We equip survey crews who map terrain from the air, and they now hire in aircraft that are slow to change over. We want our own battery quadcopter with a downward laser scanner and a camera.

1. Volume: 60 aircraft a year, with spares for whatever wears.
2. Take-off mass: 3.7 kg, ready to survey.
3. Flight time: 45 minutes at its best speed on one battery. Our chargers are for 22.2 V packs.
4. Payload: 0.8 kg for everything that comes off with the scanner. The scanner is ours: 65 x 61 x 75 mm, 0.5 kg, 12 V, 9 W, looking down over a 70.4 degree field. A second sensor is planned, so the payload must change by hand. Allow for 3 g.
5. Accuracy: ground points within 5 cm from 70 m up.
6. Our survey antenna, 41 mm across and 90 mm high on an M12 x 1 stud, needs open sky above the rotors.
7. Gusts: full thrust of at least 1.7 times the weight.
8. Transport: it goes into a case of 600 x 550 x 500 mm inside, payload and antenna fitted, with nothing unscrewed.
9. Hard landing: 400 N upward on either side of its landing gear, even all on one corner.
10. The battery changes in under a minute, without tools, and cannot come loose in flight.
11. Weather: 0 to 40 °C, dust and drizzle.
12. Flight rules ask for remote identification by radio.
13. Our depot must be able to replace an arm or a leg with hand tools and no soldering.
14. Cost: €3,500 in parts, without scanner, positioning units and survey antenna. Tooling may cost €25,000 in all.
15. We have mills, lathes, printers, a composites room and electronics benches. Suppliers near us cast, mould, extrude, cut and fold sheet, wind springs, press rubber and coat.

The designer's answer:

**Case, mass and minutes**

At 3.7 kg each rotor carries 9.1 N in hover. A 22.2 V, 12 Ah pack holds 266 Wh, so 45 minutes allow 266 / 0.75 = 355 W. That calls for large rotors, while the case calls for a small aircraft.

A hard landing on both skids is 800 N on 3.7 kg, or 22 g. The payload then pulls with 0.8 x 216 = 173 N, far above its 24 N at 3 g.

**Where rotors, scanner and battery go**

| Option | At the brief's limits | Result |
|---|---|---|
| Fixed arms, 379 mm rotors, folding blades | 503 x 445 mm folded; ideal hover power 208 W | Chosen |
| Same rotors in one piece | 831 x 773 mm over the swept circles | Stand out of the case however they are turned, so must be unscrewed |
| One-piece rotors that fit the case | About 330 mm, with the blades turned aslant; 208 x 379/330 = 239 W | 15% more power |
| Folding arms | Four more joints under thrust, with cables through them | Not needed: the frame already fits |
| Payload under the nose, battery under the belly | 431 mm high | Chosen |
| Payload below the battery | 60 mm more leg for the same ground clearance, 491 mm high | 9 mm left in the case |

The payload's centre is about 115 mm ahead of the middle, and the 1.2 kg battery's about 40 mm behind it. Together they move the balance some 12 mm forward, so the front rotors carry 53%.

**Rotors**

The motors stand 452 mm apart across and 394 mm along. Each pod leans 3 degrees about its arm. At 10 N of thrust this adds 10 x sin 3° x 0.3 m = 0.16 N m of yaw to the rotor's own 0.24 N m. Front and rear blade tips still pass 12 mm apart.

The motor is a bought outrunner, 380 rpm/V, and drives directly.

| | Needed | Available |
|---|---|---|
| Hover at 4.1 kg | 0.45 x 10.1/19 = 0.24 N m | 0.3 N m rated |
| Full thrust, 19 N | 0.45 N m, 18 A | 0.45 N m peak, 20 A |

Two 4 x 9 x 4 bearings carry the shaft, and a clip under the lower one holds the thrust. Each blade turns on a 4 mm shoulder screw between an aluminium bar and strap. A wave washer holds it where it is put.

**Arms and the two-plate frame**

Arms are 20 x 18 mm carbon tubes, 200 long. Full thrust bends one with 19 N x 196 mm = 3.7 N m, only 14 MPa. Split clamps hold them between two 2 mm aluminium plates, 20 mm apart. A dowel through each lower clamp sets the lean. By the rotor's direction it stands 7 or 14 mm from the tube's end. Every tube has both holes, so one tube suits all four places.

**Legs for a landing on one end**

A 400 N landing acts 99 mm outside the bracket's screws: 40 N m, or 1.8 kN in each plate. A 14 mm web in the upper plate leads this from leg to leg at 1,800 / 28 = 64 MPa. The lower plate has windows in that line, so its share must pass round them; a sample must prove that.

On one end of a skid, the same force bends the milled T-joint with 50 N m. Over 516 mm³ that is 97 MPa, against 240. The 16 x 14 mm leg tube is worse off: at its upper socket about 55 N m over 166 mm³ gives 330 MPa, and near 500 where the barrel's hole cuts its most strained sides. The skid tube gets 400 N x 114 mm, or 275 MPa, at the T-joint's edge. Both need a thicker wall, which a sample must then prove.

The skids are 286 mm apart. At floor level the scanner's view reaches 63 mm from the centre line, so they stay out of it.

**Scanner, dampers and bayonet**

Five centimetres at 70 m is 0.04 degrees. Scanner and inertial unit therefore share one folded 2 mm chassis, and the aircraft may rock above them. Eight silicone dampers let the payload swing at about 33 Hz, by estimate. The rotors hover near 80 Hz, so their shake is reduced; a rigid mount would pass it on. Two wire tethers catch the payload if dampers tear.

The payload enters a three-lug bayonet and turns 30 degrees. One lug is wider, so it goes in one way only. A sprung wedge presses the lugs against their stops, and spring pins carry supply and antenna signal.

The survey antenna stands on a mast, its base some 58 mm above the highest blade tip.

**Battery**

The pack slides into acetal rails from behind. The aircraft's plug floats 0.7 mm each way on soft bushes, so the rails alone guide it. A sprung bolt rises just ahead of a keeper, which stops it from sliding back. At 3 g the pack pulls with 35 N on 12 x 2.3 mm of bolt, 1.3 MPa.

**Bought parts and leads**

Motors, cells, carbon tubes, antennas, flight controller, radio, positioning units, camera and fan are bought. So is the identification module. It sits under a nylon shell, because a metal or carbon one would screen it.

Each arm carries a supply pair and a signal cable, and the rear arms also a coax. All end in plugs at the frame. Leads across the dampers lie in loops, so that the coupling can hang 45 mm lower while they are plugged in.

**Materials and processes at 60 a year**

| Pieces | Material | Process and what it asks |
|---|---|---|
| Frame plates | 6061 | Laser-cut; dowel holes reamed |
| Payload chassis, keeper, ground disc | 5052 | Laser-cut; the chassis is bent, inner radius one thickness |
| Clamps, brackets, T-joints, bayonet, mast fittings | 6061 | Milled or turned; inside corners to suit the cutter |
| Shells, pods, payload covers, battery case | PA12 | Sintered: no tool, bosses and ducts built in |
| Blades, two hands | PA6-GF30 | Injection-moulded, so weights match |
| Light lenses | PETG | Printed clear, tip down |
| Skid caps; dampers and buttons | EPDM; silicone | Pressed in moulds |
| Battery rails and bolt | Acetal | Milled; slides without grease |
| Eight kinds of board | FR4 | Etched and placed; all but the two contact boards varnished |

The tooling limit decides the covers. Moulds for two shells, pods, payload covers and battery case would use it up, so only the two blades and three rubber pieces get moulds.

**Building and opening it**

Arms are built and tested as units, then laid on their dowels. Legs come next, already joined to their brackets, then power board, belly, rails, upper plate and top shell. The payload is twisted in and the battery slid home last.

For an arm, the mast, top shell and upper plate come off. For a leg, nothing is opened: its two screws in the bracket stand outside the shell, where a short hex key reaches them.

**Check against the brief**

The model that follows has none of the changes asked for below. Its release waits for them and for the tests still open.

- Volume: met by processes that suit 60 a year; blades and skid caps are moulded as spares.
- Take-off mass, 3.7 kg: **missed**, about 4.1 kg by estimate. Besides the payload's share, 0.33 kg and whatever the thicker leg and skid tubes add must come off the aluminium fittings, shells and pods; what each can spare has to be worked out against the hard landing.
- 45 minutes: **missed**, about 39 at best speed and 32 in hover, by estimate. The extra mass causes it: at 3.7 kg, 39 x (4.1/3.7)^1.5 = 45. But 0.24 N m at 80 Hz puts 483 W on the four shafts, only some 27 minutes of hover with 15% lost in motors and controllers and 24 W for scanner, radio and the other units. A rotor's torque and speed must be measured at 10.1 N; if its shaft takes more than the (266/0.533 - 24) x 0.85/4 = 101 W that 32 minutes allow, the blades must be redrawn to need less.
- 22.2 V: met, six cells in series.
- Payload, 0.8 kg: **missed**, about 0.87 kg by estimate. Chassis, yoke, neck, collar and covers must lose 70 g between them; how thin they may get has to be worked out for the 173 N of a hard landing, and the chassis must still hold scanner and inertial unit well within 0.04 degrees of each other. Change by hand: met. 3 g: to be tested on the dampers.
- 5 cm from 70 m: to be tested. The survey antenna is on the far side of the dampers from the inertial unit, for open sky. How far the two can shift has to be worked out against the 5 cm; if it takes too much, the dampers must be stiffer.
- Antenna above the rotors: met.
- Thrust: not shown. By estimate it is 76 / 40.2 = 1.89 times the weight at 4.1 kg, but only 1.78 when the front rotors, with 53% of the load, reach their limit. Each rotor's 19 N has to be measured within the motor's 0.45 N m.
- Case: met, 503 x 445 x 431 mm with blades folded.
- Hard landing: the T-joint and, in a level landing, the upper plate hold by calculation; the leg and skid tubes need a thicker wall. These tubes, the lower plate, bonds and, for a landing on one end, the upper plate, the sockets' tangs and the brackets' forks and screws are to be worked out and tested.
- Battery: no tools and locked, met; under a minute, to be tested.
- Weather: to be tested. Motor wells drain, but the motors are open, and the payload's fan draws outside air past its cards. Windings and bearings must be ordered sealed, and the heat at 40 °C worked out.
- Remote identification: module fitted; its range is to be tested.
- Arm and leg replacement: met, with hex keys and plugs; the arm is the longer job.
- Cost: not costed. Parts must be priced against €3,500 and the moulds against €25,000 before release. Sintered covers, laser-cut plates, stock tubes and only five moulds serve it.

design.py (build123d, millimetres) builds the pieces and their assembly, and ends with product, the parts list, where each made piece names the folder of its shop programs. Its other words: bodies: what moves as one, the first standing still; joins: how the copies of a body hold; joints: a tree, each at 0 in the pose drawn; after: joints that move first; holds_by: the pair that keeps a setting, or hand, or load; stops: copies that meet at the end of a range; springs: their two ends; cables: drawn only; order: each copy with the way it comes from, and how far; show: about six seconds of the product at work; comes_out: pulls right out; yearly: how many are made in a year; spec: the ratings, loads, sizes and flows of such a product; turn: leaves its place by turning; drives: what moves each axis; tools: tool points with their payload; balances: it walks, flies, swims or balances. Part 1 of 4:

FILE: design.py
"""LiDAR mapping quadcopter. The nose points to -y; +x is the aircraft's left side."""

import functools
import math

from build123d import *


CUT, KEEP = Mode.SUBTRACT, Mode.INTERSECT
BOTH, QUARTERS = ((1, 1), (-1, 1)), ((1, 1), (-1, 1), (1, -1), (-1, -1))
CLEAR = {2: 2.4, 2.5: 2.9, 3: 3.4}  # clearance holes
PITCH = {2: 0.4, 2.5: 0.45, 3: 0.5}
TAPPING_PILOT = 1.7  # for 2.2 screws in nylon

# Layout
MOTOR_X, MOTOR_Y, ARM_Z = 226, 197, 236
ARM_ANGLE = 35  # of the arms to the x axis
POD_ROLL = 3  # about the arm, so that thrust helps yaw
ARM_D, ARM_LENGTH, TUBE_WALL = 20, 200, 1
ARM_GAP = 25  # from the motor's axis to the tube's end
ARM_ROOT = -ARM_GAP - ARM_LENGTH
BARREL_D, ARM_BARREL, LEG_BARREL, BARREL_THREAD = 4, 23, 20, 9  # binding barrels cross the tubes
BARREL_DRAW = 0.3  # the screw bears on the sleeve, and not on the barrel's end
POD_BORE, LEG_BOND = ARM_D + 0.3, 0.1  # pods, T-joints and leg sockets are bonded to their tubes with epoxy
END_PLAY = 0.5  # at each end of a tube, so that its hole alone places it
ARM_SIGNS, SPIN = ((-1, -1), (1, -1), (1, 1), (-1, 1)), (1, -1, 1, -1)  # anticlockwise from above is 1
DOWEL_D, DOWEL_L, DOWEL_AT = 3, 6, {1: 7, -1: 14}  # sets an arm's roll; from the tube's inner end, by the rotor's spin

# Motor pod, from the arm's axis
POD_D, POD_ROOM_D, POD_WELL_D = 50, 46, 41
POD_TOP, POD_BOTTOM = 15, -13
SLEEVE_D, SLEEVE_END, SLEEVE_BOLT = 24, -50, -38
SLEEVE_FLATS = ARM_BARREL + BARREL_DRAW
SLEEVE_BLEND = [(-28, 12), (-24.5, 12.3), (-21.5, 13.6), (-18, 17)]  # station and half width, where the sleeve flows into the pod
LEDGE_LOW, LEDGE_TOP, LEDGE_D, MOTOR_SEAT = 4, 6, 32, 8  # the heat plate lies on a ledge and carries the motor
POD_SCREW_R, POD_BOSS_D = 18.5, 6
HEAT_PLATE_D, HEAT_SCREW_R, DRAIN_ANGLES = 40.6, 17, (145, 215)
ESC_D, ESC_Z, ESC_T = 44, -2, 1.6
LIGHT_D, LIGHT_Z, LIGHT_T = 42, -8, 1
FET_X, FET_PITCH, FET_HEIGHT = -6.2, 4.2, 1
RIB_W, RIB_L, GAP_PAD_T = 4, 25, 0.5  # the heat plate reaches down to the transistors
CAN_D, CAN_R, CAN_ANGLES = 8, 15.5, (-30, 30)  # the speed controller's capacitors hang through the light board
LEAD_SLOT_X, LEAD_SLOT_W, PHASE_D = -18.5, 3.6, 1.4  # the phase leads go down here
LENS_D, LENS_TIP_D, LENS_KNEE, LENS_TIP, LENS_SEAT, LENS_WALL = 45.4, 32, -13, -21, -13.5, 1.5
LENS_NOTCH = 7
SMA_D, SMA_THREAD, SMA_FLATS, SMA_HEX, SMA_WASHER, SMA_NUT, ROD_LENGTH = 6.35, 11.4, 8, 2, 0.5, 1.6, 84  # SMA, 1/4-36
JACK_SEAT, JACK_BODY = LENS_TIP + 4.5, 7  # a rear lens is solid up to the top of the jack's hexagon, for 30 N at the antenna's tip

# Motor 3508, from its seat
BELL_D, BELL_LOW, MOTOR_H, SHAFT_D = 42.5, 8, 21, 4
STATOR_D, STATOR_LOW, STATOR_HIGH, TEETH, POLES = 35, 9, 17, 12, 14
MOTOR_BASE_D, MOTOR_BASE_T, MOTOR_PCD, MOTOR_TUBE_D = 31, 4.5, 25, 12
BEARING_D, BEARING_W, BEARING_Z = 9, 4, (1.5, 12.5)  # size 684
BELL_NOSE_D, BELL_HUB_Z = 5.2, STATOR_HIGH + 0.5  # the bell's nose stands on the upper bearing's inner ring, and its hub clears the stator
PROP_SCREW_R = 6

# Propeller
HUB_WIDTH, HUB_T, PIVOT_R, PROP_TURN = 12, 5, 18, 2.5
HUB_SEAT, HUB_PILOT = 1.5, SHAFT_D + 0.03
STRAP_T, STRAP_FLOOR, WASHER_T, STRAP_HOLES = 3.5, 2, 0.5, [(x, 0) for x in (-8.5, 0, 8.5)]
ROOT_D, ROOT_T, PIVOT_D = 11.5, 4.5, 4
PIVOT_THREAD, PIVOT_SINK = 4, 0.5  # the shoulder stands in the bar
BLADE_Z = MOTOR_H + HUB_T + WASHER_T + ROOT_T / 2
STRAP_Z = BLADE_Z + ROOT_T / 2 + WASHER_T
BLADE_EDGE = 0.6  # land at both edges
BLADE = [  # from the pivot: station, leading edge, chord, thickness, pitch angle
    (3, 3.8, 7.6, 4, 0), (10, 4.5, 9, 3.8, 8), (22, 7, 16, 3.2, 14), (38, 11, 26, 2.8, 16), (58, 13, 31.5, 2.5, 15),
    (85, 12.5, 31.5, 2.2, 13), (115, 10.5, 27, 1.9, 11), (142, 7.5, 21, 1.6, 9), (160, 4, 15, 1.3, 7.5), (171.5, -1, 6.5, 0.9, 7)]
BLADE_DROOP = 1.5  # at the tip
FOLD_FORWARD, FOLD_BACK = 154, 143.5

# Centre frame
LOWER_Z, LOWER_T, UPPER_Z, UPPER_T = 223, 2, 245, 2
FLOOR_Z = LOWER_Z + LOWER_T
CROSS_WEB = 14  # of the upper plate, from leg to leg: 1.8 kN in a hard landing
CLAMP_IN, CLAMP_OUT, CLAMP_W, CLAMP_SLIT, CLAMP_WAY_D = -9, 29, 32, 0.5, 14  # along the arm, from the tube's inner end
CLAMP_SCREWS = [(x, y) for x in (3.5, 17) for y in (-13, 13)]
TOWER_SCREWS = [(-5, y) for y in (-9.5, 9.5)]
ROOT_SCREWS = [(24.5, y) for y in (-10.5, 10.5)]
CLAMP_RAIL, CLAMP_BAND, CLAMP_BRIDGE, ROOT_SCREW_DEPTH = 5, 11.5, 13.5, 7
LOWER_CLAMP_START, LOWER_CLAMP_END = -2, 23
POWER_W, POWER_L, POWER_T, SPACER_H = 72, 80, 1.6, 3
POWER_Z = FLOOR_Z + SPACER_H
POWER_SCREWS = [(sx * 31, sy * 12) for sx, sy in QUARTERS]
MODULE_Y, MODULE_W, MODULE_L, MODULE_H = 73, 32, 44, 9
MODULE_SCREWS, MODULE_JACKS, MODULE_PORT = [(-12, -18), (12, 18)], [(-13, -8), (13, -8)], (7, -20)
PILOT_Y, PILOT_W, PILOT_L, PILOT_H, PILOT_FOAM = 26, 38, 42, 9, 2
SMALL_UNIT_X, SMALL_UNIT_Y, SMALL_UNIT = 13, -40, 20
COUPLER_X, COUPLER_L = -4, 14  # the mast's coax parts here
COMPASS_X, COMPASS_Y, COMPASS_Z, COMPASS = -20, -113, 225, 16  # in the nose, far from the motors' current

# Shell, heights from the arms' plane
SHELL_WALL, SHELL_BLEND, BELLY, CROWN = 1.5, 2, -16.5, 26.5
NOSE, WAIST, ROOT_FACE, ROOT_TOP = 137, 59.5, -192.5, 16.5
COLLAR_D = 27
ANTENNA_Y, ANTENNA_D, ANTENNA_H, FRONT_SEAT, REAR_SEAT = 100, 45, 38, 8, 16
ANTENNA_SCREW_R = 15
TAB_TOP = 10.5
HATCH_AT, HATCH_W, HATCH_LENGTHS = (-46, 19), 12, (64, 47)

# Landing gear, lengths along the leg from the skid's axis
TRACK, CAP_D, LEG_LEAN = 286, 27, 18.5
LEG_D, LEG_LENGTH, SKID_LENGTH = 16, 206, 268
LEG_START, LEG_BORE = LEG_D / 2 + END_PLAY, LEG_D + 2 * LEG_BOND
TEE_D, TEE_LENGTH, TEE_HEIGHT, TEE_BOLT, TEE_FLATS = 20.5, 36, 27, 20, LEG_BARREL + BARREL_DRAW
TEE_SLEEVE_D, TEE_BOSS_D, TEE_SEAT_D, GUSSET_T = 20, 9, 8.5, 2.4
TEE_FLOOR, TEE_LEAD_IN = 5, 0.5  # a hard landing on one end of a skid bends the socket with 50 N m, 97 MPa
SOCKET_D, SOCKET_LOW, SOCKET_BOLT, TANG_LOW, TANG_TOP, TANG_T = TEE_FLATS, 194, 201, 219.5, 233.5, 10
TANG_SCREW, TANG_SCREW_X = 229, 5
BRACKET_IN, BRACKET_OUT, BRACKET_W, BRACKET_TOP = 40, 88, 20, 241.5
BRACKET_FEET, BRACKET_POST_OUT = [(44, y) for y in (-6, 6)], 48.5  # its post stands between both plates
FORK_DEPTH, BRACKET_FOOT_DEPTH, TAB_SCREW_DEPTH = 13.5, 8.5, 7
TAB_SCREWS = [(59.5, y) for y in (-7.5, 7.5)]
CAP_LENGTH, CAP_END = 25, 4

# Mast
SADDLE_Z, SADDLE_H, SADDLE_OUT, SADDLE_END, SADDLE_CHEEK = ARM_Z + CROWN, 9, 32.5, 38, 25.5
SADDLE_FEET = [(sx * 29, sy * 34.5) for sx, sy in QUARTERS]
SADDLE_FOOT_T, SADDLE_SEAT_D = 2.5, 5.5
MAST_POST_D, MAST_POST_L = 5, 16  # four posts pass through the crown and carry the saddle on the upper plate
MAST_POST_SEAT = UPPER_Z + UPPER_T + MAST_POST_L - SADDLE_Z
SADDLE_POCKETS = [(15, 14, 34, 7), (15, -34, -14, 7), (20, -6.5, 6.5, 5)]  # half width, from, to and depth
SADDLE_WAY_D, GROMMET_BORE, GROMMET_LIP = 10, 6, 0.7  # for the antenna's coax
FOOT_Z, FOOT_H, FOOT_FLANGE, FOOT_FLANGE_T, FOOT_FLOOR = SADDLE_Z + SADDLE_H, 28.5, 26, 2, 3.5
FOOT_SCREWS = [(sx * 10.3, sy * 10.3) for sx, sy in QUARTERS]
MAST_D, MAST_LENGTH, MAST_SLEEVE_D, MAST_HOLES = 16, 58, 21.5, (18.5, 53.5)
MAST_WALL = 3  # tapped, so that its screws draw it against the sleeves
MAST_SEAT, MAST_SEAT_D = 9.8, 6.5  # of these screws' heads, from the axis
FOOT_RIB_T, FOOT_RIB_BLEND = 2, 4
MAST_Z = FOOT_Z + FOOT_FLOOR
HEAD_GRIP, HEAD_H, HEAD_D, HEAD_FLANGE_T, STUD_D = 9, 15.5, 46, 3, 12
HEAD_Z = MAST_Z + MAST_LENGTH - HEAD_GRIP
DISC_D, DISC_T, DISC_SCREW_R = 70, 1, 20
DISC_Z = HEAD_Z + HEAD_H

# Battery
PACK_W, PACK_Z, PACK_H, PACK_FRONT, PACK_REAR, PACK_WALL = 77, 159, 60, -34, 108, 1.5
PACK_CAP_L, PACK_SLEEVE_L = 14, 20
CELL_W, CELL_L, CELL_T, CELL_Y, CELLS = 72, 129, 8.5, -23, 6
SWELL_PAD, SIDE_PAD, END_PAD, REAR_PAD = 1, 1.5, 2, 3  # soft foam, as sold: squeezed, it holds the stack on all six faces and lets it grow by 9 %
CELL_GAP = (PACK_H - 2 * PACK_WALL - CELLS * CELL_T) / (CELLS + 1)
CELL_ZS = [PACK_WALL + CELL_GAP + k * (CELL_T + CELL_GAP) for k in range(CELLS)]
GAP_ZS = [z - CELL_GAP / 2 for z in CELL_ZS] + [PACK_H - PACK_WALL - CELL_GAP / 2]
NTC_X, NTC_GAPS, NTC_W, NTC_L, NTC_T, NTC_PITCH = -17.6, (3, 4), 3.6, 50, 0.5, 1.8  # two film thermistors lie between the middle cells
TAB_X, TAB_W, TAB_T, TAB_L, TAB_SLOT = 25, 10, 0.5, 5, 0.8  # the tabs pass through the board and are soldered on its front
PACK_BOARD_W, PACK_BOARD_H, PACK_BOARD_T, PACK_BOARD_Y = 64, 55, 1.6, CELL_Y - END_PAD
PLUG_Z, PLUG_W, PLUG_H, POLE_X, POLE_L = 208, 22, 12, 5.5, 9
PACK_PLAY, SOCKET_MOUTH = 1.2, PACK_FRONT - 2.5  # the pack stops at its rear, so its nose and socket stand so far clear
PLUG_FACE = SOCKET_MOUTH - PACK_PLAY
POLE_D, SIGNAL_D, SIGNAL_PINS = 4.5, 1, [(0, -3), (0, 3)]
EAR_X, EAR_OUT, EAR_T = 16.5, 21.5, 2.8  # plug and socket are screwed on by their ears
PLUG_BACK, PLUG_SEAT, PLUG_FLOAT, BUSH_D = -46.5, -40.5, 0.7, 6.4  # the plug floats on two soft bushes
SOCKET_SEAT, SOCKET_EAR = PACK_FRONT + 2, EAR_X + 3
FLANGE_Z, FLANGE_T, FLANGE_OUT = 214.2, 2.8, 3
RAIL_X, RAIL_Y, RAIL_LENGTH, RAIL_H, RAIL_IN, RAIL_OUT, RAIL_PITCH = 44.5, 36, 132, 8.5, -5.7, 4, 60
RAIL_Z = ARM_Z + BELLY - RAIL_H
RAIL_HOLES = [(0, k * RAIL_PITCH) for k in (-1, 0, 1)]
RAIL_SCREWS = [(sx * RAIL_X, RAIL_Y + y) for _, y in RAIL_HOLES for sx in (1, -1)]
GROOVE_FLOOR, GROOVE_W = PACK_W / 2 + FLANGE_OUT + 0.3 - RAIL_X, FLANGE_T + 0.3
FLARE_L, FLARE_UP, FLARE_DOWN = 10, 1.2, 2  # of the groove's mouths
BOLT_W, BOLT_T, BOLT_H, BOLT_Y, BOLT_Z, BOLT_TRAVEL, BOLT_KNOB = 12, 8, 18, 113.5, 203.8, 3.5, 9
SPRING_D, SPRING_WIRE, SPRING_FITTED, SPRING_FREE = 4, 0.4, 13, 18
BOLT_SPRING_HOLE = 5
SLIDER_W, SLIDER_T, SLIDER_LEDGE, PEG_W, PEG_H = 18, 2, -13, 8, 6  # the thumb's ledge lies so far from the peg
GRIP_DEPTH = 7  # of the finger pocket under the cap
GAUGE_X, GAUGE_Z, GAUGE_Y, GAUGE_W, GAUGE_H, GAUGE_T = 22.5, 36.5, 112, 25, 36, 1.2  # power button and charge lamps
GAUGE_BUTTON, GAUGE_LAMPS, GAUGE_SCREWS = (0, -9), [(4.5 * k - 6.75, 5) for k in range(4)], [(-9, 14), (9, -15)]  # on their board, y downward
KEEPER_W, KEEPER_L, KEEPER_T, KEEPER_Y = 35, 13, 3, BOLT_Y + BOLT_T / 2 + 0.7
STOP_Y, STOP_OUT, STOP_END = RAIL_Y + RAIL_LENGTH / 2, 46, 116  # two ears of the cap meet the rails' ends, close to the bolt
KEEPER_SCREWS = [(x, KEEPER_Y + 8.5) for x in (-13, 13)]

# Damped mount and coupling, from the coupling's axis
MOUNT_Y, MOUNT_T, MOUNT_WEB, MOUNT_SEAT = -110, 6, 2, 3
UPPER_MOUNT_Z, LOWER_MOUNT_Z = 212.5, 194
DAMPERS = [(sx * x, sy * y) for sx, sy in QUARTERS for x, y in ((42, 30), (52, 16))]
DAMPER_D, DAMPER_NECK_D, DAMPER_H = 13, 7, UPPER_MOUNT_Z - LOWER_MOUNT_Z - MOUNT_T
LOBE_D = 16.5
POSTS = [(sx * 21.5, sy * 20) for sx, sy in QUARTERS]
MOUNT_FEET, MOUNT_FOOT_D, MOUNT_FOOT_TOP = POSTS[:2], 11, LOWER_Z - UPPER_MOUNT_Z  # two feet pass through the belly and bear on the lower plate
OCTAGON, OCTAGON_H, OCTAGON_SCREW_DEPTH = 52, 16, 8
OCTAGON_Z = LOWER_MOUNT_Z - OCTAGON_H
BAYONET_D, LEDGE_T, LUG_R, LUG_T, BAYONET_TURN = 36, 6, 21.5, 4, 30
LUGS = ((30, 9), (150, 9), (270, 13))  # angle and width: the wide one lets the payload in one way only
LUG_PLAY, LEAD_IN, GUIDE_H, BAYONET_STOP = 0.8, 1, 2, BAYONET_TURN + 1  # the plate's guide ring enters before the lugs
INDEX_ANGLE, INDEX_Z, INDEX_D, INDEX_DEPTH = 45, 3, 1.5, 0.2  # two dimples meet where the payload enters
LUG_Z = OCTAGON_Z + LEDGE_T
LUG_BORE_D, LUG_SCREW_R, OCTAGON_SCREW_R = 22, 14.5, 22.5
LATCH_W, LATCH_H, LATCH_FRONT, LATCH_REAR, LATCH_TRAVEL = 10, 5.5, -32.5, -3, 3
FINGER_OUT, FINGER_IN, FINGER_W, FINGER_PLAY, LATCH_SPRING_FLOOR = -13.2, -9, 8, 0.08, -12.3
FINGER_TIP, FINGER_LEAD, FINGER_RAMP, FINGER_R = LUG_Z + 0.3, 2.9, 25, 1.6  # the ramp's angle is from upright
WEDGE_W, WEDGE_ANGLE, WEDGE_TOP, WEDGE_RESERVE = 5, 10, 192, 0.8  # the finger's end wedges the lugs against their stops
HOUSING_SCREWS = [(x, y) for y in (-23, -6) for x in (-11, 11)]
PIN_BOARD_SCREWS = [(x, 0) for x in (-11.5, 11.5)]
CONTACT_T, PAD_BOARD_D, PAD_BOARD_PLAY = 1.6, 24, 0.1
KEY_W, KEY_R = 4, 15.5  # the pad board's ear lies in a pocket of the collar
RING_D, RING_Z, RING_WALL = 54.5, 160, 1.5
NECK_D, NECK_Z, NECK_FLANGE_T = 42, 144.3, 1.5

# Payload
CASE_W, CASE_FRONT, CASE_REAR, CASE_Z, CASE_TOP, CASE_WALL, CASE_R = 94, -170, -78, 54, 144, 1.6, 13
YOKE_Y, YOKE_T, YOKE_OUT, YOKE_TOP, YOKE_UNDER, YOKE_END = -104, 8, 52, 155, 148, 111
YOKE_SCREW_Z, YOKE_SCREW_X = (116, 126), 15
COVER_EDGE = [(-105.5, 142.2), (-149, 82), (-160, 69.5), (-166, 64), (-170.5, 62)]  # y, z
SKIRT_EDGE = [(-77, 96), (-93, 93), (-106, 81), (-129, 67), (-139, 68), (-150, 60), (-161.5, 53)]
VENT_Z = 103.5
VENT = [  # the air inlet's two openings: each side as a spline from end to end
    ([(13, 20.5), (5, 23), (-3, 23), (-9, 20.5), (-12, 15), (-11, 9), (-6, 4.5), (3.5, -0.5), (10, -4), (13.5, -7.5)],
     [(15, -3.5), (13, 1), (8, 5.5), (1, 9.5), (-2.5, 13), (-1.5, 15.5), (4, 15.5), (11.5, 11.5)]),
    ([(-14.5, -20.5), (-5.5, -23), (4.5, -22.5), (11, -18.5), (12, -12), (8, -6.5), (-0.5, -2), (-9, 2.5), (-14, 8)],
     [(-15, 4), (-13.5, -2), (-8, -6.5), (0, -10), (2.5, -13.5), (0, -15.5), (-5.5, -15), (-14.5, -10)])]
BUTTON_AT, BUTTON_D, BUTTON_HOLE = (-36, -120), 15, 12
LAMPS, LAMP_D, ROOF_DIMPLE = [(-39, y) for y in (-139, -149, -159)], 1.5, (4, -144)
LIGHT_PIPE_L = 7  # clear rods close the lamps' holes
CHIMNEY_Y, CHIMNEY_BORE, CHIMNEY_D, CHIMNEY_TOP = -117.5, 14, 17, 153  # the leads leave the roof through an upstand inside the neck, against water
SCANNER_W, SCANNER_L, SCANNER_H, SCANNER_FRONT, SCANNER_Z = 64.8, 61.2, 75, -141.2, 56
SCANNER_Y = SCANNER_FRONT + SCANNER_L / 2
CHASSIS_T, CHASSIS_OUT, CHASSIS_LOW, CHASSIS_HIGH, CHASSIS_REAR = 2, 43.8, 58, 131, -96
WEB_Y = SCANNER_FRONT - CHASSIS_T
SINK_W, SINK_H, SINK_BASE, FIN_H, FIN_SLOT = 60, 48, 2.5, 8, 3
FIN_SLOTS = (-16, -8, -4, 0, 4, 8, 16)
SINK_SCREWS = [(sx * 25.5, sz * 18) for sx, sz in QUARTERS]
FAN_S, FAN_T, FAN_P, FAN_BORE, FAN_HUB, GUARD_T = 30, 10, 24, 27.6, 16, 1.2
FAN_SCREWS = [(sx * FAN_P / 2, sz * FAN_P / 2) for sx, sz in QUARTERS]
FAN_Y = WEB_Y - SINK_BASE - FIN_H
DUCT_W, DUCT_H, DUCT_WALL, DUCT_FLOOR = 36, 52, 1.2, 6  # the guard is a duct from the vent to the fan, from the fan's rear face
DUCT_TOP, GRILLE_T, GRILLE_PITCH, GRILLE_SLOT = FAN_Y - CASE_FRONT - CASE_WALL - 0.2, 1.1, 2.9, 1.9
CAMERA_Z, CAMERA_EAR_T, CAMERA_SCREWS = 69, 2, [(-16, 0), (16, 0)]
CARD_Y, CARD_Z, CARD_L, CARD_H, CARD_T, CARD_SCREWS = -118, 85, 40, 48, 8.5, [(-15, -19), (5, -12)]
DATA_PORT, DATA_PORT_W, DATA_PORT_L = (-37.5, CARD_Y), 7.5, 14  # in the floor, under the logger's USB-C socket
TOP_BOARD_Z, TOP_BOARD_T, TOP_BOARD_W, TOP_BOARD_Y = SCANNER_Z + SCANNER_H + SPACER_H, 1.2, 86, (-162, -108)
TOP_BOARD_SCREWS = [(-24, -134), (24, -134), (-14, -114)]
COVER_SCREWS, COVER_BOSS_Z = [(x, -162.5) for x in (-31, 31)], 62
SKIRT_SCREWS = [(x, 76) for x in (-36, 36)]

# Where leads end on the boards
PHASE_PADS = [(LEAD_SLOT_X, y) for y in (-3, 0, 3)]
ESC_PLUS, ESC_MINUS, ESC_SIGNAL, LIGHT_LINK = (-16, 9), (-16, -9), (-2.6, -15), (7, -16)
ARM_POLES, ARM_SIGNAL = (18, 23), (31.5, 26)  # power board, for the rear left arm
PILOT_PORT, RADIO_PORT, PAYLOAD_PORT = (22.5, 8), (0, 36), (17, -12)
PACK_PADS, PACK_DATA, PACK_LEAD_Y, ARCH_TOP = [(-POLE_X, -13.5), (POLE_X, -13.5)], (0, -28), -43.5, UPPER_Z - 2.7
PIN_BOARD_LEAD, PIN_BOARD_COAX = (-3, 5.8), (4.6, 5.8)
PAD_BOARD_LEAD, PAD_BOARD_COAX = (-3, -5.5), (4.6, -5.5)
SUPPLY_PORT, SCANNER_PORT, FAN_PORT, CARD_PORT = (-1, -116), (16, -119), (0, -157), (37.5, -131)  # payload board
POLE_PINS, POLE_PIN_D, POLE_HOLE, SIGNAL_HOLE = [(x + sx * 1.9, sy * 1.9) for x in (-POLE_X, POLE_X) for sx, sy in QUARTERS], 1.7, 2, 1.2  # of the battery's socket
SOCKET_Y, GAUGE_PORT, PACK_PORT = PLUG_Z - PACK_Z - PACK_H / 2, (1, -1.5), (13, GAP_ZS[4] - PACK_H / 2)  # gauge board, battery board
GAUGE_WAY = [(26, -28), (32, -26.8), (35.3, -23.5), (35.3, -17), (35.3, -8), (35.3, 91), (35.3, 99), (35.3, 106.5), (32, 109.7)]  # their lead lies in the groove between two cells
TETHERS, TETHER_SEAT, TETHER_SEAT_D = [(-50.5, 25.5), (50.5, -25.5)], 3.2, 3  # wire ropes catch the payload if the dampers tear


# Features

def polar(r, *angles):
    return [(r * math.cos(math.radians(a)), r * math.sin(math.radians(a))) for a in angles]


def hexagon(flats):
    return polar(flats / math.sqrt(3), *range(0, 360, 60))


def on_arm(u, v, h=0):
    """A point by the rear left arm: u outward from its motor, v across toward the centre line."""
    (c, s), = polar(1, ARM_ANGLE)
    return (MOTOR_X + u * c - v * s, MOTOR_Y + u * s + v * c, h)


def by_arms(places):
    """Places on a clamp, for all four arms."""
    return [(sx * x, sy * y) for sx, sy in QUARTERS for x, y, _ in (on_arm(ARM_ROOT + u, v) for u, v in places)]


def on_leg(across, along):
    """x and z of a point of the left leg."""
    (c, s), = polar(1, LEG_LEAN)
    return (TRACK / 2 + across * c - along * s, CAP_D / 2 + across * s + along * c)


def mirrored(places, signs=BOTH):
    return [(sx * x, sy * y) for sx, sy in signs for x, y in places]


def all_round(quarter):
    """An outline with two planes of symmetry, from its quarter, which runs from +x to +y."""
    half = quarter + [(-x, y) for x, y in quarter[::-1]]
    return half + [(-x, -y) for x, y in half]


def moved(places, dx, dy):
    return [(x + dx, y + dy) for x, y in places]


def rod(start, end, d, mode=Mode.ADD):
    start, end = Vector(start), Vector(end)
    with Locations(Plane((start + end) / 2, z_dir=end - start)):
        Cylinder(d / 2, (end - start).length, mode=mode)


def bosses(places, d, z0, z1, mode=Mode.ADD):
    with Locations(*[(x, y, (z0 + z1) / 2) for x, y in places]):
        Cylinder(d / 2, abs(z1 - z0), mode=mode)


def holes(places, d, z0, z1):
    bosses(places, d, z0, z1, CUT)


def countersinks(places, d, z):
    """For ISO 10642 heads, in a face that looks up."""
    depth = (2.24 * d - CLEAR[d]) / 2
    with Locations(*[(x, y, z - depth / 2) for x, y in places]):
        Cone(CLEAR[d] / 2, 1.12 * d, depth, mode=CUT)
    holes(places, 2.24 * d, z, z + 2)


def prism(points, start, end, plane=Plane.XY, radius=0, mode=Mode.ADD):
    with BuildSketch(plane.offset(start)) as section:
        Polygon(*points, align=None)
        if radius:
            fillet(section.vertices(), radius)
    extrude(section.sketch, amount=end - start, dir=plane.z_dir, mode=mode)


def corners(x0, x1, y0, y1):
    return [(x0, y0), (x1, y0), (x1, y1), (x0, y1)]


def block(x0, x1, y0, y1, z0, z1, radius=0, mode=Mode.ADD):
    prism(corners(x0, x1, y0, y1), z0, z1, radius=radius, mode=mode)


def slot(start, end, width, z0, z1, mode=CUT):
    with BuildSketch(Plane.XY.offset(z0)) as section:
        SlotCenterPoint(((start[0] + end[0]) / 2, (start[1] + end[1]) / 2), end, width)
    extrude(section.sketch, amount=z1 - z0, mode=mode)


def turned(profile, rounds=None, mode=Mode.ADD):
    """Revolves (r, z) points about z; rounds gives the radius at some of them, by their index."""
    with BuildSketch(Plane.XZ) as section:
        Polygon(*profile, align=None)
        for k, radius in (rounds or {}).items():
            fillet(section.vertices().sort_by_distance(profile[k])[0], radius)
    revolve(section.sketch, Axis.Z, mode=mode)


def usb_c(floor, mouth, plane=Plane.XY):
    """The mouth of a USB-C socket, 8.34 x 2.56, with its tongue."""
    prism(corners(-4.17, 4.17, -1.28, 1.28), floor, mouth, plane, 1.2, CUT)
    prism(corners(-3.35, 3.35, -0.35, 0.35), floor, mouth - 1.5, plane)


FRONT = Plane.XZ  # x and z; its offsets run toward -y
ESC_SCREWS = polar(POD_SCREW_R, 0, 120, 240)
MOTOR_SCREWS, HEAT_SCREWS = polar(MOTOR_PCD / 2, 0, 90, 180, 270), polar(HEAT_SCREW_R, 45, 135, 225, 315)
PROP_SCREWS, PIVOTS = polar(PROP_SCREW_R, 0, 180), polar(PIVOT_R, 0, 180)
DISC_SCREWS = polar(DISC_SCREW_R, 30, 150, 270)
ANTENNA_SCREWS = polar(ANTENNA_SCREW_R, 30, 150, 270)
LUG_SCREWS = polar(LUG_SCREW_R, 90, 215, 325)  # uneven, so that plate, collar and neck go together one way only
OCTAGON_SCREWS = polar(OCTAGON_SCREW_R, 105, 225, 345)
YOKE_SCREWS = [(x, YOKE_Y - MOUNT_Y) for x in (-YOKE_SCREW_X, YOKE_SCREW_X)]
MOUNT_POSTS = moved(POSTS, 0, MOUNT_Y)
REAR_POSTS, FRONT_POSTS = MOUNT_POSTS[:2], MOUNT_POSTS[2:]
MODULE_HOLES = [place for side in (-1, 1) for place in moved(MODULE_SCREWS, 0, side * MODULE_Y)]
PLATE_NUTS, CLINCH_HOLE = RAIL_SCREWS[4:] + REAR_POSTS, 4.2
DOWELS = [mirrored([on_arm(ARM_ROOT + DOWEL_AT[spin], 0)[:2]], [signs])[0] for signs, spin in zip(ARM_SIGNS, SPIN)]
CLAMP_DOWELS = [(u, 0) for u in DOWEL_AT.values()]
LOWER_PLATE_HOLES = by_arms(CLAMP_SCREWS) + RAIL_SCREWS[:4] + POWER_SCREWS + mirrored(BRACKET_FEET)
UPPER_PLATE_HOLES = by_arms(TOWER_SCREWS) + RAIL_SCREWS[:4] + mirrored(BRACKET_FEET)
O = [(0, 0)]


# Standard parts

@functools.cache
def make_cap_screw(d, length):
    head = {2: 3.8, 2.5: 4.5, 3: 5.5}[d] / 2
    with BuildPart() as screw:
        turned([(0, -length), (0.38 * d, -length), (d / 2, 0.12 * d - length), (d / 2, 0), (head, 0), (head, 0.9 * d), (head - 0.1 * d, d), (0, d)])
        prism(polar(0.46 * d, *range(0, 360, 60)), 0.45 * d, d, mode=CUT)
    return screw.part


@functools.cache
def make_button_screw(d, length):
    head, high = 0.94 * d, 0.55 * d
    with BuildPart() as screw:
        turned([(0, -length), (0.38 * d, -length), (d / 2, 0.12 * d - length), (d / 2, 0), (head, 0), (head, 0.2), (0.8 * head, 0.55 * high), (0.45 * head, high), (0, high)])
        prism(polar(0.36 * d, *range(0, 360, 60)), 0.3 * high, high, mode=CUT)
    return screw.part


@functools.cache
def make_sunk_screw(d, length):
    with BuildPart() as screw:
        turned([(0, -length), (0.4 * d, -length), (d / 2, 0.1 * d - length), (d / 2, -0.62 * d), (1.12 * d, 0), (0, 0)])
        prism(polar(0.36 * d, *range(0, 360, 60)), -0.44 * d, 0, mode=CUT)
    return screw.part


@functools.cache
def make_tapping_screw(length):
    with BuildPart() as screw:
        turned([(0, -length), (0.2, -length), (1.1, 1.76 - length), (1.1, 0), (2.1, 0), (2.1, 1.05), (1.4, 1.8), (0, 1.8)])
        block(-1, 1, -0.25, 0.25, 0.9, 2, mode=CUT)
        block(-0.25, 0.25, -1, 1, 0.9, 2, mode=CUT)
    return screw.part


@functools.cache
def make_nut(d, flats, height, collar=0):
    with BuildPart() as nut:
        prism(hexagon(flats), 0, height)
        if collar:
            turned([(0, height), (2.6, height), (2.2, collar), (0, collar)])
        holes(O, d, 0, height + collar)
    return nut.part


@functools.cache
def make_ring(outside, bore, z0, z1):
    """A washer, spacer, insert, spring or bearing ring."""
    with BuildPart() as ring:
        bosses(O, outside, z0, z1)
        holes(O, bore, z0, z1)
    return ring.part


def make_clinch_nut():
    with BuildPart() as nut:
        turned([(1.5, -0.9), (2.1, -0.9), (2.1, 0), (3.15, 0), (3.15, 1.5), (1.5, 1.5)])
    return nut.part


def make_shoulder_screw(shoulder, thread, head_d, head):
    r = PIVOT_D / 2 - 0.02  # f9
    with BuildPart() as screw:
        turned([(0, -thread), (1.2, -thread), (1.5, 0.3 - thread), (1.5, 0), (r, 0), (r, shoulder), (head_d / 2, shoulder),
                (head_d / 2, shoulder + head - 0.3), (head_d / 2 - 0.3, shoulder + head), (0, shoulder + head)])
        prism(polar(1.15, *range(0, 360, 60)), shoulder + head - 1.5, shoulder + head, mode=CUT)
    return screw.part


@functools.cache
def make_barrel(length):
    r = BARREL_D / 2 - 0.02
    with BuildPart() as barrel:
        turned([(0, -length), (r - 0.2, -length), (r, 0.2 - length), (r, 0), (3.2, 0), (3.2, 0.3), (2.6, 1), (1.5, 1.65), (0, 1.65)])
        holes(O, 3, -length, BARREL_THREAD - length)
        prism(hexagon(2), 0.4, 2, mode=CUT)
    return barrel.part


def make_dowel():
    with BuildPart() as dowel:
        bosses(O, DOWEL_D, 0, DOWEL_L)
        chamfer(dowel.edges().filter_by(GeomType.CIRCLE), 0.3)
    return dowel.part


def make_spring():
    return make_ring(SPRING_D, SPRING_D - 2 * SPRING_WIRE, 0, SPRING_FITTED)


# Motor: one bought unit

def make_motor_base():
    with BuildPart() as base:
        bosses(O, MOTOR_BASE_D, 0, MOTOR_BASE_T)
        holes(polar(MOTOR_BASE_D / 2, 45, 135, 225, 315), 11, 0, MOTOR_BASE_T)
        bosses(O, MOTOR_TUBE_D, 0, BEARING_Z[1] + BEARING_W)
        holes(O, BEARING_D - 1.4, 0, MOTOR_H)
        holes(O, BEARING_D, 0, BEARING_Z[0] + BEARING_W)
        holes(O, BEARING_D, BEARING_Z[1], MOTOR_H)
        holes(MOTOR_SCREWS, 3, 0, MOTOR_BASE_T)
    return base.part


def make_motor_stator():
    with BuildPart() as stator:
        with BuildSketch(Plane.XY.offset(STATOR_LOW)):
            Circle(9)
            with PolarLocations(12.5, TEETH):
                Rectangle(9, 2.4)
            with PolarLocations(STATOR_D / 2 - 0.3, TEETH):
                Rectangle(2, 7.2)
            Circle(STATOR_D / 2, mode=KEEP)
            Circle(MOTOR_TUBE_D / 2, mode=CUT)
        extrude(amount=STATOR_HIGH - STATOR_LOW)
    return stator.part


def make_motor_winding():
    low, high = MOTOR_BASE_T + 0.3, STATOR_HIGH + 1.8
    with BuildPart() as coil:
        for r, wide in ((9.3, 4.4), (16, 7.6)):
            with BuildSketch(Plane.YZ.offset(r)):
                with Locations((0, (low + high) / 2)):
                    RectangleRounded(wide, high - low, 0.45 * wide)
        loft()
        block(9, 17, -1.2, 1.2, STATOR_LOW, STATOR_HIGH, mode=CUT)
    with BuildPart() as winding:
        with PolarLocations(0, TEETH):
            add(coil.part)
        turned([(9.1, low + 1), (11, low + 1), (11, low + 2.5), (9.1, low + 2.5)])  # the wires from coil to coil
    return winding.part


def make_motor_bell():
    r, cap, seat = BELL_D / 2, MOTOR_H - 1.8, BEARING_Z[1] + BEARING_W
    with BuildPart() as bell:
        turned([(SHAFT_D / 2, seat), (BELL_NOSE_D / 2, seat), (BELL_NOSE_D / 2, BELL_HUB_Z), (8.6, BELL_HUB_Z), (8.6, cap), (r - 2.5, cap), (r - 2.5, STATOR_HIGH + 1), (r - 0.3, STATOR_HIGH + 1),
                (r, STATOR_HIGH + 1.3), (r, MOTOR_H - 1.2), (r - 1.2, MOTOR_H), (SHAFT_D / 2, MOTOR_H)])
        with BuildSketch(Plane.XY.offset(cap)) as windows:
            Circle(r - 3.2)
            Circle(10.5, mode=CUT)
            with PolarLocations(14, 4, 0):
                Rectangle(12, 11, mode=CUT)
            fillet(windows.vertices(), 1.5)
        extrude(amount=2, mode=CUT)
        holes(PROP_SCREWS, 3, BELL_HUB_Z, MOTOR_H)
    return bell.part


def make_motor_ring():
    return make_ring(BELL_D, BELL_D - 3, BELL_LOW, STATOR_HIGH + 1)


def make_motor_magnets():
    with BuildPart() as magnets:
        add(make_ring(BELL_D - 3, STATOR_D + 0.6, STATOR_LOW - 0.5, STATOR_HIGH + 0.5))
        with Locations((0, 0, (STATOR_LOW + STATOR_HIGH) / 2)), PolarLocations(STATOR_D / 2 + 0.8, POLES):
            Box(2.2, 1.4, 10, mode=CUT)
    return magnets.part


def make_motor_shaft():
    r, clip = SHAFT_D / 2, BEARING_Z[0]
    with BuildPart() as shaft:
        turned([(0, 0.3), (r, 0.3), (r, clip - 0.6), (1.6, clip - 0.6), (1.6, clip), (r, clip), (r, MOTOR_H + 2.6), (r - 0.4, MOTOR_H + 3), (0, MOTOR_H + 3)])
    return shaft.part


def make_motor_circlip():
    with BuildPart() as clip:
        add(make_ring(5.6, 3.2, BEARING_Z[0] - 0.6, BEARING_Z[0]))
        block(0, 4, -1.3, 1.3, 0, 2, mode=CUT)
    return clip.part


# Arm

def make_tube(d, length, cross=(), dowels=(), wall=TUBE_WALL):
    """Along z; cross and dowels: the station and the direction of each hole."""
    with BuildPart() as tube:
        add(make_ring(d, d - 2 * wall, 0, length))
        for z, (x, y) in cross:
            rod((-x * d, -y * d, z), (x * d, y * d, z), BARREL_D, CUT)
        for z, (x, y) in dowels:
            rod((0, 0, z), (x * d, y * d, z), DOWEL_D + 0.02, CUT)
    return tube.part


ARM_HOLES = [(SLEEVE_BOLT - ARM_ROOT, (1, 0))]
ROLL_HOLES = [(station, *polar(1, -spin * POD_ROLL)) for spin, station in DOWEL_AT.items()]
LEG_HOLES = [(TEE_BOLT - LEG_START, (1, 0)), (SOCKET_BOLT - LEG_START, (0, 1))]
SKID_HOLES = [(SKID_LENGTH / 2, (1, 0))]


def make_arm_tube():
    return make_tube(ARM_D, ARM_LENGTH, ARM_HOLES, ROLL_HOLES)


SEAL_L, FET_TOP = 10, ESC_Z + ESC_T + FET_HEIGHT


def make_pod():
    r = POD_D / 2
    with BuildPart() as pod:
        turned([(0, POD_BOTTOM), (r - 1, POD_BOTTOM), (r, POD_BOTTOM + 4), (r, POD_TOP - 4), (r - 2.2, POD_TOP), (0, POD_TOP)])
        prism([(-17.5, 11.3), (17.5, 11.3), (20, POD_TOP + 1), (-20, POD_TOP + 1)], -r, r, FRONT, mode=CUT)  # air to the windings
        prism([(-16, -7), (-20, POD_BOTTOM - 1), (20, POD_BOTTOM - 1), (17.5, -7)], -r, r, FRONT, mode=CUT)  # light to the sides
        for x, half in SLEEVE_BLEND:
            with BuildSketch(Plane.YZ.offset(x)):
                Ellipse(half, SLEEVE_D / 2)
        loft()
        rod((SLEEVE_END, 0, 0), (SLEEVE_BLEND[0][0], 0, 0), SLEEVE_D)
        chamfer(pod.edges().group_by(Axis.X)[0], 0.6)
        holes(O, POD_WELL_D, LEDGE_TOP, POD_TOP + 1)
        holes(O, POD_ROOM_D, POD_BOTTOM - 1, LEDGE_LOW)
        holes(O, LEDGE_D, LEDGE_LOW, LEDGE_TOP)
        bosses(ESC_SCREWS, POD_BOSS_D, ESC_Z + ESC_T, LEDGE_TOP)
        bosses(HEAT_SCREWS, 7, LEDGE_TOP - 4.2, LEDGE_TOP)
        holes(ESC_SCREWS, TAPPING_PILOT, ESC_Z, LEDGE_TOP)
        holes(HEAT_SCREWS, 3.5, ESC_Z, LEDGE_TOP)
        block(LEAD_SLOT_X - LEAD_SLOT_W / 2, -10, -SEAL_L / 2, SEAL_L / 2, LEDGE_LOW, LEDGE_TOP, 1.6, CUT)
        for start, end in zip(polar(POD_WELL_D / 2 - 2, *DRAIN_ANGLES), polar(r + 2, *DRAIN_ANGLES)):  # the well drains level with its floor
            slot(start, end, 3, MOTOR_SEAT - 0.5, MOTOR_SEAT + 1.5)
        rod((SLEEVE_END, 0, 0), (END_PLAY - ARM_GAP, 0, 0), POD_BORE, CUT)
        with Locations(Plane((SLEEVE_END + 0.25, 0, 0), z_dir=(1, 0, 0))):
            Cone(POD_BORE / 2 + 0.5, POD_BORE / 2, 0.5, mode=CUT)
        prism(corners(-8.5, 8.5, -7, LEDGE_LOW), -ARM_GAP, -21, Plane.YZ, 3, CUT)  # cable way
        holes([(SLEEVE_BOLT, 0)], BARREL_D + 0.1, -SLEEVE_D, SLEEVE_D)
        for side in (1, -1):
            holes([(SLEEVE_BOLT, 0)], 9, side * SLEEVE_FLATS / 2, side * SLEEVE_D)
    return pod.part


def make_heat_plate():
    """The floor of the motor's well, in the air that the bell draws."""
    with BuildPart() as plate:
        bosses(O, HEAT_PLATE_D, LEDGE_TOP, MOTOR_SEAT)
        block(FET_X - RIB_W / 2, FET_X + RIB_W / 2, -RIB_L / 2, RIB_L / 2, FET_TOP + GAP_PAD_T, LEDGE_TOP, 1)
        block(-POD_D, LEAD_SLOT_X + LEAD_SLOT_W / 2, -SEAL_L / 2, SEAL_L / 2, LEDGE_TOP, MOTOR_SEAT, 1.6, CUT)
        holes(MOTOR_SCREWS, 3.2, LEDGE_TOP, MOTOR_SEAT)
        holes(HEAT_SCREWS, 2.7, LEDGE_TOP, MOTOR_SEAT)
    return plate.part

def make_lead_seal():
    with BuildPart() as seal:
        block(LEAD_SLOT_X - LEAD_SLOT_W / 2, LEAD_SLOT_X + LEAD_SLOT_W / 2, -SEAL_L / 2, SEAL_L / 2, LEDGE_LOW, LEDGE_TOP, 1.6)
        block(-POD_D, LEAD_SLOT_X + LEAD_SLOT_W / 2, -SEAL_L / 2, SEAL_L / 2, LEDGE_TOP, MOTOR_SEAT, 1.6)
        bosses(O, POD_WELL_D, LEDGE_LOW, MOTOR_SEAT, KEEP)
        holes(PHASE_PADS, PHASE_D, LEDGE_LOW, MOTOR_SEAT)
    return seal.part


def make_gap_pad():
    with BuildPart() as pad:
        block(FET_X - RIB_W / 2, FET_X + RIB_W / 2, -RIB_L / 2, RIB_L / 2, FET_TOP, FET_TOP + GAP_PAD_T)
    return pad.part


def make_esc_board():
    with BuildPart() as board:
        bosses(O, ESC_D, 0, ESC_T)
        holes(ESC_SCREWS, 2.4, 0, ESC_T)
    return board.part


LIGHT_HOLE_D = 6  # for the antenna's coax


def make_light_board():
    with BuildPart() as board:
        add(make_ring(LIGHT_D, LIGHT_HOLE_D, 0, LIGHT_T))
        holes(ESC_SCREWS, 2.4, 0, LIGHT_T)
        for start, end in zip(polar(CAN_R, *CAN_ANGLES), polar(LIGHT_D, *CAN_ANGLES)):
            slot(start, end, CAN_D + 1.2, 0, LIGHT_T)
    return board.part


def make_lens(antenna=False):
    r, tip = LENS_D / 2, LENS_TIP_D / 2
    notches = list(zip(polar(POD_SCREW_R - 0.5, *range(0, 360, 60)), polar(r, *range(0, 360, 60))))
    floor = JACK_SEAT + SMA_HEX if antenna else LENS_TIP + LENS_WALL
    with BuildPart() as room:
        turned([(0, LENS_TIP + LENS_WALL), (tip - 0.7, LENS_TIP + LENS_WALL), (r - 2.2, LENS_KNEE + 0.2), (r - 2.2, LIGHT_Z), (0, LIGHT_Z)])
        split(bisect_by=Plane.XY.offset(floor), keep=Keep.TOP)
        for start, end in notches:
            slot(start, end, LENS_NOTCH + 2.4, LENS_TIP, LIGHT_Z)
    with BuildPart() as lens:
        turned([(0, LENS_TIP), (tip, LENS_TIP), (r, LENS_KNEE), (r, LIGHT_Z + 2), (LIGHT_D / 2 + 0.2, LIGHT_Z + 2), (LIGHT_D / 2 + 0.2, LIGHT_Z), (0, LIGHT_Z)])
        add(room.part, mode=CUT)
        for start, end in notches:
            slot(start, end, LENS_NOTCH, LENS_TIP, LENS_SEAT)
        holes(O, LIGHT_D + 0.4, LIGHT_Z - 0.3, LIGHT_Z)
        bosses(ESC_SCREWS, 5, LIGHT_Z - 0.3, LIGHT_Z)  # only these bear on the board
        slot(*moved([(-4, 0), (1.3, 0)], *LIGHT_LINK), 3, LIGHT_Z - 2, LIGHT_Z)  # for its solder joints
        holes(ESC_SCREWS, 2.5, LENS_SEAT, LIGHT_Z)
        holes([(-11, 0)], 2, LENS_TIP, floor)  # lets water out
        if antenna:
            holes(O, SMA_D + 0.25, LENS_TIP, LIGHT_Z)
            prism(hexagon(SMA_FLATS + 0.25), JACK_SEAT, floor, mode=CUT)  # keeps the jack from turning
    return lens.part


def make_front_lens():
    return make_lens()


def make_rear_lens():
    return make_lens(antenna=True)


def make_sma_jack():
    with BuildPart() as jack:
        prism(hexagon(SMA_FLATS), 0, SMA_HEX)
        bosses(O, 3.6, SMA_HEX, JACK_BODY)
        bosses(O, SMA_D, -SMA_THREAD, 0)
    return jack.part


def make_rod_antenna():
    with BuildPart() as antenna:
        turned([(0, -ROD_LENGTH), (3.8, -ROD_LENGTH), (5.2, 20 - ROD_LENGTH), (5.2, -12), (4.5, -11), (4.5, 0), (SMA_D / 2, 0), (SMA_D / 2, -7.5), (0, -7.5)], {1: 1})
    return antenna.part


# Propeller

def make_hub_bar():
    with BuildPart() as bar:
        slot(*PIVOTS, HUB_WIDTH, 0, HUB_T, Mode.ADD)
        holes(O, HUB_PILOT, 0, HUB_T)
        holes(PROP_SCREWS, CLEAR[3], 0, HUB_T)
        holes(PROP_SCREWS, 6, HUB_SEAT, HUB_T)
        holes(PIVOTS, 3, 0, HUB_T)
        holes(PIVOTS, PIVOT_D, HUB_T - PIVOT_SINK, HUB_T)
    return bar.part


def make_hub_strap():
    with BuildPart() as strap:
        slot(*PIVOTS, HUB_WIDTH, 0, STRAP_T, Mode.ADD)
        holes(PIVOTS, PIVOT_D, 0, STRAP_T)
        holes(PIVOTS, 7, STRAP_FLOOR, STRAP_T)
        holes(STRAP_HOLES, 6, 0, STRAP_T)
    return strap.part


def aerofoil(station, lead, chord, thick, angle):
    """The section's upper and lower side, from the leading edge back."""
    (c, s), = polar(chord, angle)
    sides = []
    for side in (1, -1):
        points = []
        for t, full in ((0, 0), (0.08, 0.6), (0.3, 1), (0.65, 0.68), (1, 0)):
            camber = 0.1 * (chord - 7) * t * (1 - t) - BLADE_DROOP * (station / BLADE[-1][0]) ** 2
            points.append((station, lead - t * c, (0.35 - t) * s + camber + side * (BLADE_EDGE + full * (thick - BLADE_EDGE)) / 2))
        sides.append(points)
    return sides


@functools.cache
def make_ccw_blade():
    sections = []
    for row in BLADE:
        upper, lower = aerofoil(*row)
        sides = [Edge.make_spline([Vector(p) for p in side], parameters=[0, 0.13, 0.35, 0.68, 1]) for side in (upper, lower)]
        sections.append(Face(Wire([sides[0], Edge.make_line(upper[-1], lower[-1]), sides[1], Edge.make_line(lower[0], upper[0])])))
    with BuildPart() as blade:
        loft(sections)
        bosses(O, ROOT_D, -ROOT_T / 2, ROOT_T / 2)
        holes(O, PIVOT_D + 0.2, -ROOT_T, ROOT_T)
    return blade.part


def make_cw_blade():
    with BuildPart() as blade:
        add(make_ccw_blade())
        mirror(about=Plane.XZ, mode=Mode.REPLACE)
    return blade.part


# Centre frame

def make_lower_clamp():
    low, half = FLOOR_Z - ARM_Z, CLAMP_W / 2
    with BuildPart() as clamp:
        block(LOWER_CLAMP_START, LOWER_CLAMP_END, -half, half, low, -CLAMP_SLIT / 2, 3)
        for side in (1, -1):
            slot((10.25, side * (half - 1.5)), (10.25, side * (half + 4)), 6.5, low, 0)
        rod((-END_PLAY, 0, 0), (CLAMP_OUT, 0, 0), ARM_D, CUT)
        rod((CLAMP_IN, 0, 0), (0, 0, 0), CLAMP_WAY_D, CUT)
        holes(CLAMP_SCREWS, 3, low, 0)
        holes(CLAMP_DOWELS, DOWEL_D, low, 0)
    return clamp.part


def make_upper_clamp():
    low, half, tower = CLAMP_SLIT / 2, CLAMP_W / 2, UPPER_Z - ARM_Z
    with BuildPart() as clamp:
        block(CLAMP_IN, CLAMP_OUT, -half, half, low, CLAMP_RAIL, 4)
        block(CLAMP_IN, 0, -13, 13, low, tower, 2)  # carries the upper plate
        block(-0.5, 7, -10, 10, low, CLAMP_BAND, 0.4)
        block(20.5, CLAMP_OUT, -13.5, 13.5, low, CLAMP_BRIDGE, 3)  # carries the top shell
        rod((-END_PLAY, 0, 0), (CLAMP_OUT, 0, 0), ARM_D, CUT)
        rod((CLAMP_IN, 0, 0), (0, 0, 0), CLAMP_WAY_D, CUT)
        holes(CLAMP_SCREWS, 3.2, 0, CLAMP_RAIL)
        holes(TOWER_SCREWS, 3, 0, tower)
        holes(ROOT_SCREWS, 2.5, CLAMP_BRIDGE - ROOT_SCREW_DEPTH, CLAMP_BRIDGE)
    return clamp.part


def make_lower_plate():
    edge = [(54, 52), on_arm(-219, -16)[:2], on_arm(-198, -16)[:2], on_arm(-198, 16)[:2], (46, 102)]
    with BuildPart() as plate:
        prism(all_round(edge), 0, LOWER_T, radius=3)
        block(-PLUG_W / 2 - 2, PLUG_W / 2 + 2, PLUG_BACK - 2, PACK_FRONT + 9, 0, LOWER_T, 3.5, CUT)  # the battery plug's leads
        for side in (1, -1):
            block(side * 3, side * 25, -18, 46, 0, LOWER_T, 5, CUT)
            block(side * 19, side * 37, -46, -24, 0, LOWER_T, 5, CUT)
            block(-20, 20, side * 61, side * 84, 0, LOWER_T, 5, CUT)
        holes(LOWER_PLATE_HOLES, 3.2, 0, LOWER_T)
        holes(PLATE_NUTS, CLINCH_HOLE, 0, LOWER_T)
        holes(MODULE_HOLES, 2.7, 0, LOWER_T)
        holes(DOWELS, DOWEL_D, 0, LOWER_T)
    return plate.part


def make_upper_plate():
    edge = [(48.5, 55), on_arm(ARM_ROOT - 1, 13)[:2], on_arm(ARM_ROOT - 9, 14)[:2], (20, 54)]
    with BuildPart() as plate:
        prism(all_round(edge), 0, UPPER_T, radius=2)
        block(-20, 20, -27, -CROSS_WEB / 2 - 4, 0, UPPER_T, 5, CUT)
        for sx, sy in QUARTERS:
            block(sx * 25, sx * 33, sy * CROSS_WEB / 2, sy * 24, 0, UPPER_T, 3, CUT)
        holes(UPPER_PLATE_HOLES, 3.2, 0, UPPER_T)
        holes(SADDLE_FEET, 2.7, 0, UPPER_T)
    return plate.part


def make_power_board():
    with BuildPart() as board:
        block(-POWER_W / 2, POWER_W / 2, -POWER_L / 2, POWER_L / 2, 0, POWER_T, 4)
        holes(POWER_SCREWS, 3.2, 0, POWER_T)
    return board.part


def make_battery_plug():
    half, tip = PLUG_H / 2, PLUG_FACE + POLE_L
    with BuildPart() as plug:
        block(-PLUG_W / 2, PLUG_W / 2, PLUG_BACK, PLUG_FACE, -half, half, 1)
        block(-EAR_OUT, EAR_OUT, PLUG_SEAT, PLUG_SEAT + EAR_T, -half, half)
        for side in (1, -1):
            rod((side * EAR_X, PLUG_SEAT, 0), (side * EAR_X, PACK_FRONT, 0), BUSH_D, CUT)
            rod((side * POLE_X, PLUG_FACE, 0), (side * POLE_X, tip - 1.5, 0), POLE_D)
            with Locations(Plane((side * POLE_X, tip - 0.75, 0), z_dir=(0, 1, 0))):
                Cone(POLE_D / 2, 1.4, 1.5)
        for x, z in SIGNAL_PINS:
            rod((x, PLUG_FACE, z), (x, tip - 3, z), SIGNAL_D)
    return plug.part


def make_module():
    """The GNSS receiver and the radio have one case size."""
    with BuildPart() as module:
        block(-MODULE_W / 2, MODULE_W / 2, -MODULE_L / 2, MODULE_L / 2, 0, MODULE_H, 2)
        for x in (-9, -3, 3, 9):
            block(x - 1.5, x + 1.5, -12, 12, MODULE_H - 1.5, MODULE_H, mode=CUT)
        holes(MODULE_SCREWS, 2.5, 0, 5.5)
        bosses(MODULE_JACKS, 3.6, MODULE_H, MODULE_H + 2)  # MMCX
        holes(MODULE_JACKS, 2.4, MODULE_H, MODULE_H + 2)
        prism(moved(corners(-4.5, 4.5, 0, 5), *MODULE_PORT), MODULE_H, MODULE_H + 3.5)
        prism(moved(corners(-3.7, 3.7, 0, 0.8), *MODULE_PORT), MODULE_H + 0.4, MODULE_H + 3, mode=CUT)  # keyed socket
    return module.part


def make_flight_controller():
    with BuildPart() as case:
        block(-PILOT_W / 2, PILOT_W / 2, -PILOT_L / 2, PILOT_L / 2, 0, PILOT_H, 3)
        chamfer(case.edges().group_by(Axis.Z)[-1], 1)
        for x, y in [(x, y) for x in (-PILOT_W / 2, PILOT_W / 2) for y in (-11, 0, 11)]:
            block(x - 0.8, x + 0.8, y - 4.5, y + 4.5, 2, 6, mode=CUT)  # keyed sockets
        for x in (-SMALL_UNIT_X, SMALL_UNIT_X):
            block(x - 3, x + 3, -PILOT_L, 0.8 - PILOT_L / 2, 1, 5, mode=CUT)
    return case.part


def make_pad(width, length, thick):
    with BuildPart() as pad:
        block(-width / 2, width / 2, -length / 2, length / 2, 0, thick, 1.5)
    return pad.part


def make_coupler():
    with BuildPart() as coupler:
        block(-3, 3, 2 - COUPLER_L / 2, COUPLER_L / 2 - 2, 0, 3, 1)
        rod((0, -COUPLER_L / 2, 3), (0, COUPLER_L / 2, 3), 4)
    return coupler.part


def make_pilot_foam():
    return make_pad(PILOT_W - 4, PILOT_L - 4, PILOT_FOAM)


# Shell

def faceted(facets, inside, wall=0, signs=((1, 1),), blend=0):
    """A body with flat facets, each through three points and mirrored by signs; with wall, the room inside it."""
    with BuildPart() as body:
        Box(600, 600, 200)
        for facet in facets:
            for sx, sy in signs:
                p, q, r = (Vector(sx * x, sy * y, z) for x, y, z in facet)
                out = (q - p).cross(r - p).normalized()
                out = out if out.dot(p - Vector(inside)) > 0 else -out
                split(bisect_by=Plane(p - out * wall, z_dir=out), keep=Keep.BOTTOM)
        if blend:
            fillet(body.edges(), blend)
    return body.part


def across(a, b):
    """The facet through two (y, h) points that runs along x."""
    return (0, *a), (9, *a), (0, *b)


def along(a, b):
    """The facet through two (x, h) points that runs along y."""
    return (a[0], 0, a[1]), (a[0], 9, a[1]), (b[0], 0, b[1])


def across_arm(a, b):
    return on_arm(a[0], 0, a[1]), on_arm(a[0], 9, a[1]), on_arm(b[0], 0, b[1])


def along_arm(a, b):
    return on_arm(0, *a), on_arm(9, *a), on_arm(0, *b)


def level(h):
    return across((0, h), (9, h))


HULL = [level(-19), across((104, BELLY), (133, -11.4)), across((NOSE, 0), (133, -11.4)), across((NOSE, 0), (134, 4)), across((134, 4), (60, 24)),
        ((24, NOSE, 0), (57, 106, 0), (51, 104, BELLY)), ((24, NOSE, 0), (57, 106, 0), (42, 115, 6.5)), ((22, 120, 7.4), (42, 115, 6), (40, 52, 21)),
        along((42, 23), (59, 6)), along((WAIST, 0), (WAIST, 6)), along((WAIST, 0), (56, BELLY)), level(22), across_arm((-195, 0), (-195, 9))]
HUMP = [level(CROWN), level(14), along((33, CROWN), (42, 23.2)), along((41.5, 23.2), (43, 17)), across((41, CROWN), (53, 23.5)), across((53, 23.5), (56, 17)),
        ((42, 40, 23.5), (28, 53, 23.5), (44, 42, 17))]
ARM_PAD = [level(ROOT_TOP), level(-19.5), across_arm((ROOT_FACE, 0), (ROOT_FACE, 9)), across_arm((-209, ROOT_TOP), (-216, 10)), across_arm((-220, 0), (-220, 9)),
           along_arm((-14, ROOT_TOP), (-21.5, 3)), along_arm((-21.5, 3), (-18, BELLY)), along_arm((21, ROOT_TOP), (40, 5)), along_arm((40, 5), (22, BELLY))]
ARM_NECK = [across_arm((-212, 12.3), (-240, 20)), level(-20), across_arm((-203, 0), (-203, 9)), across_arm((-243, 0), (-243, 9)),
            along_arm((-13.5, ROOT_TOP), (-21, 3)), along_arm((-21, 3), (-17.6, BELLY)), along_arm((16, 0), (16, 9))]


def scoop(floor):
    """The hollow in which a short antenna stands."""
    return [level(floor), level(40), across((150, 0), (150, 9)), across((76, floor), (44, CROWN + 0.5)), along((23.5, floor), (33.5, floor + 14)),
            ((23.5, 88, floor), (12, 76, floor), (30, 66, floor + 14))]
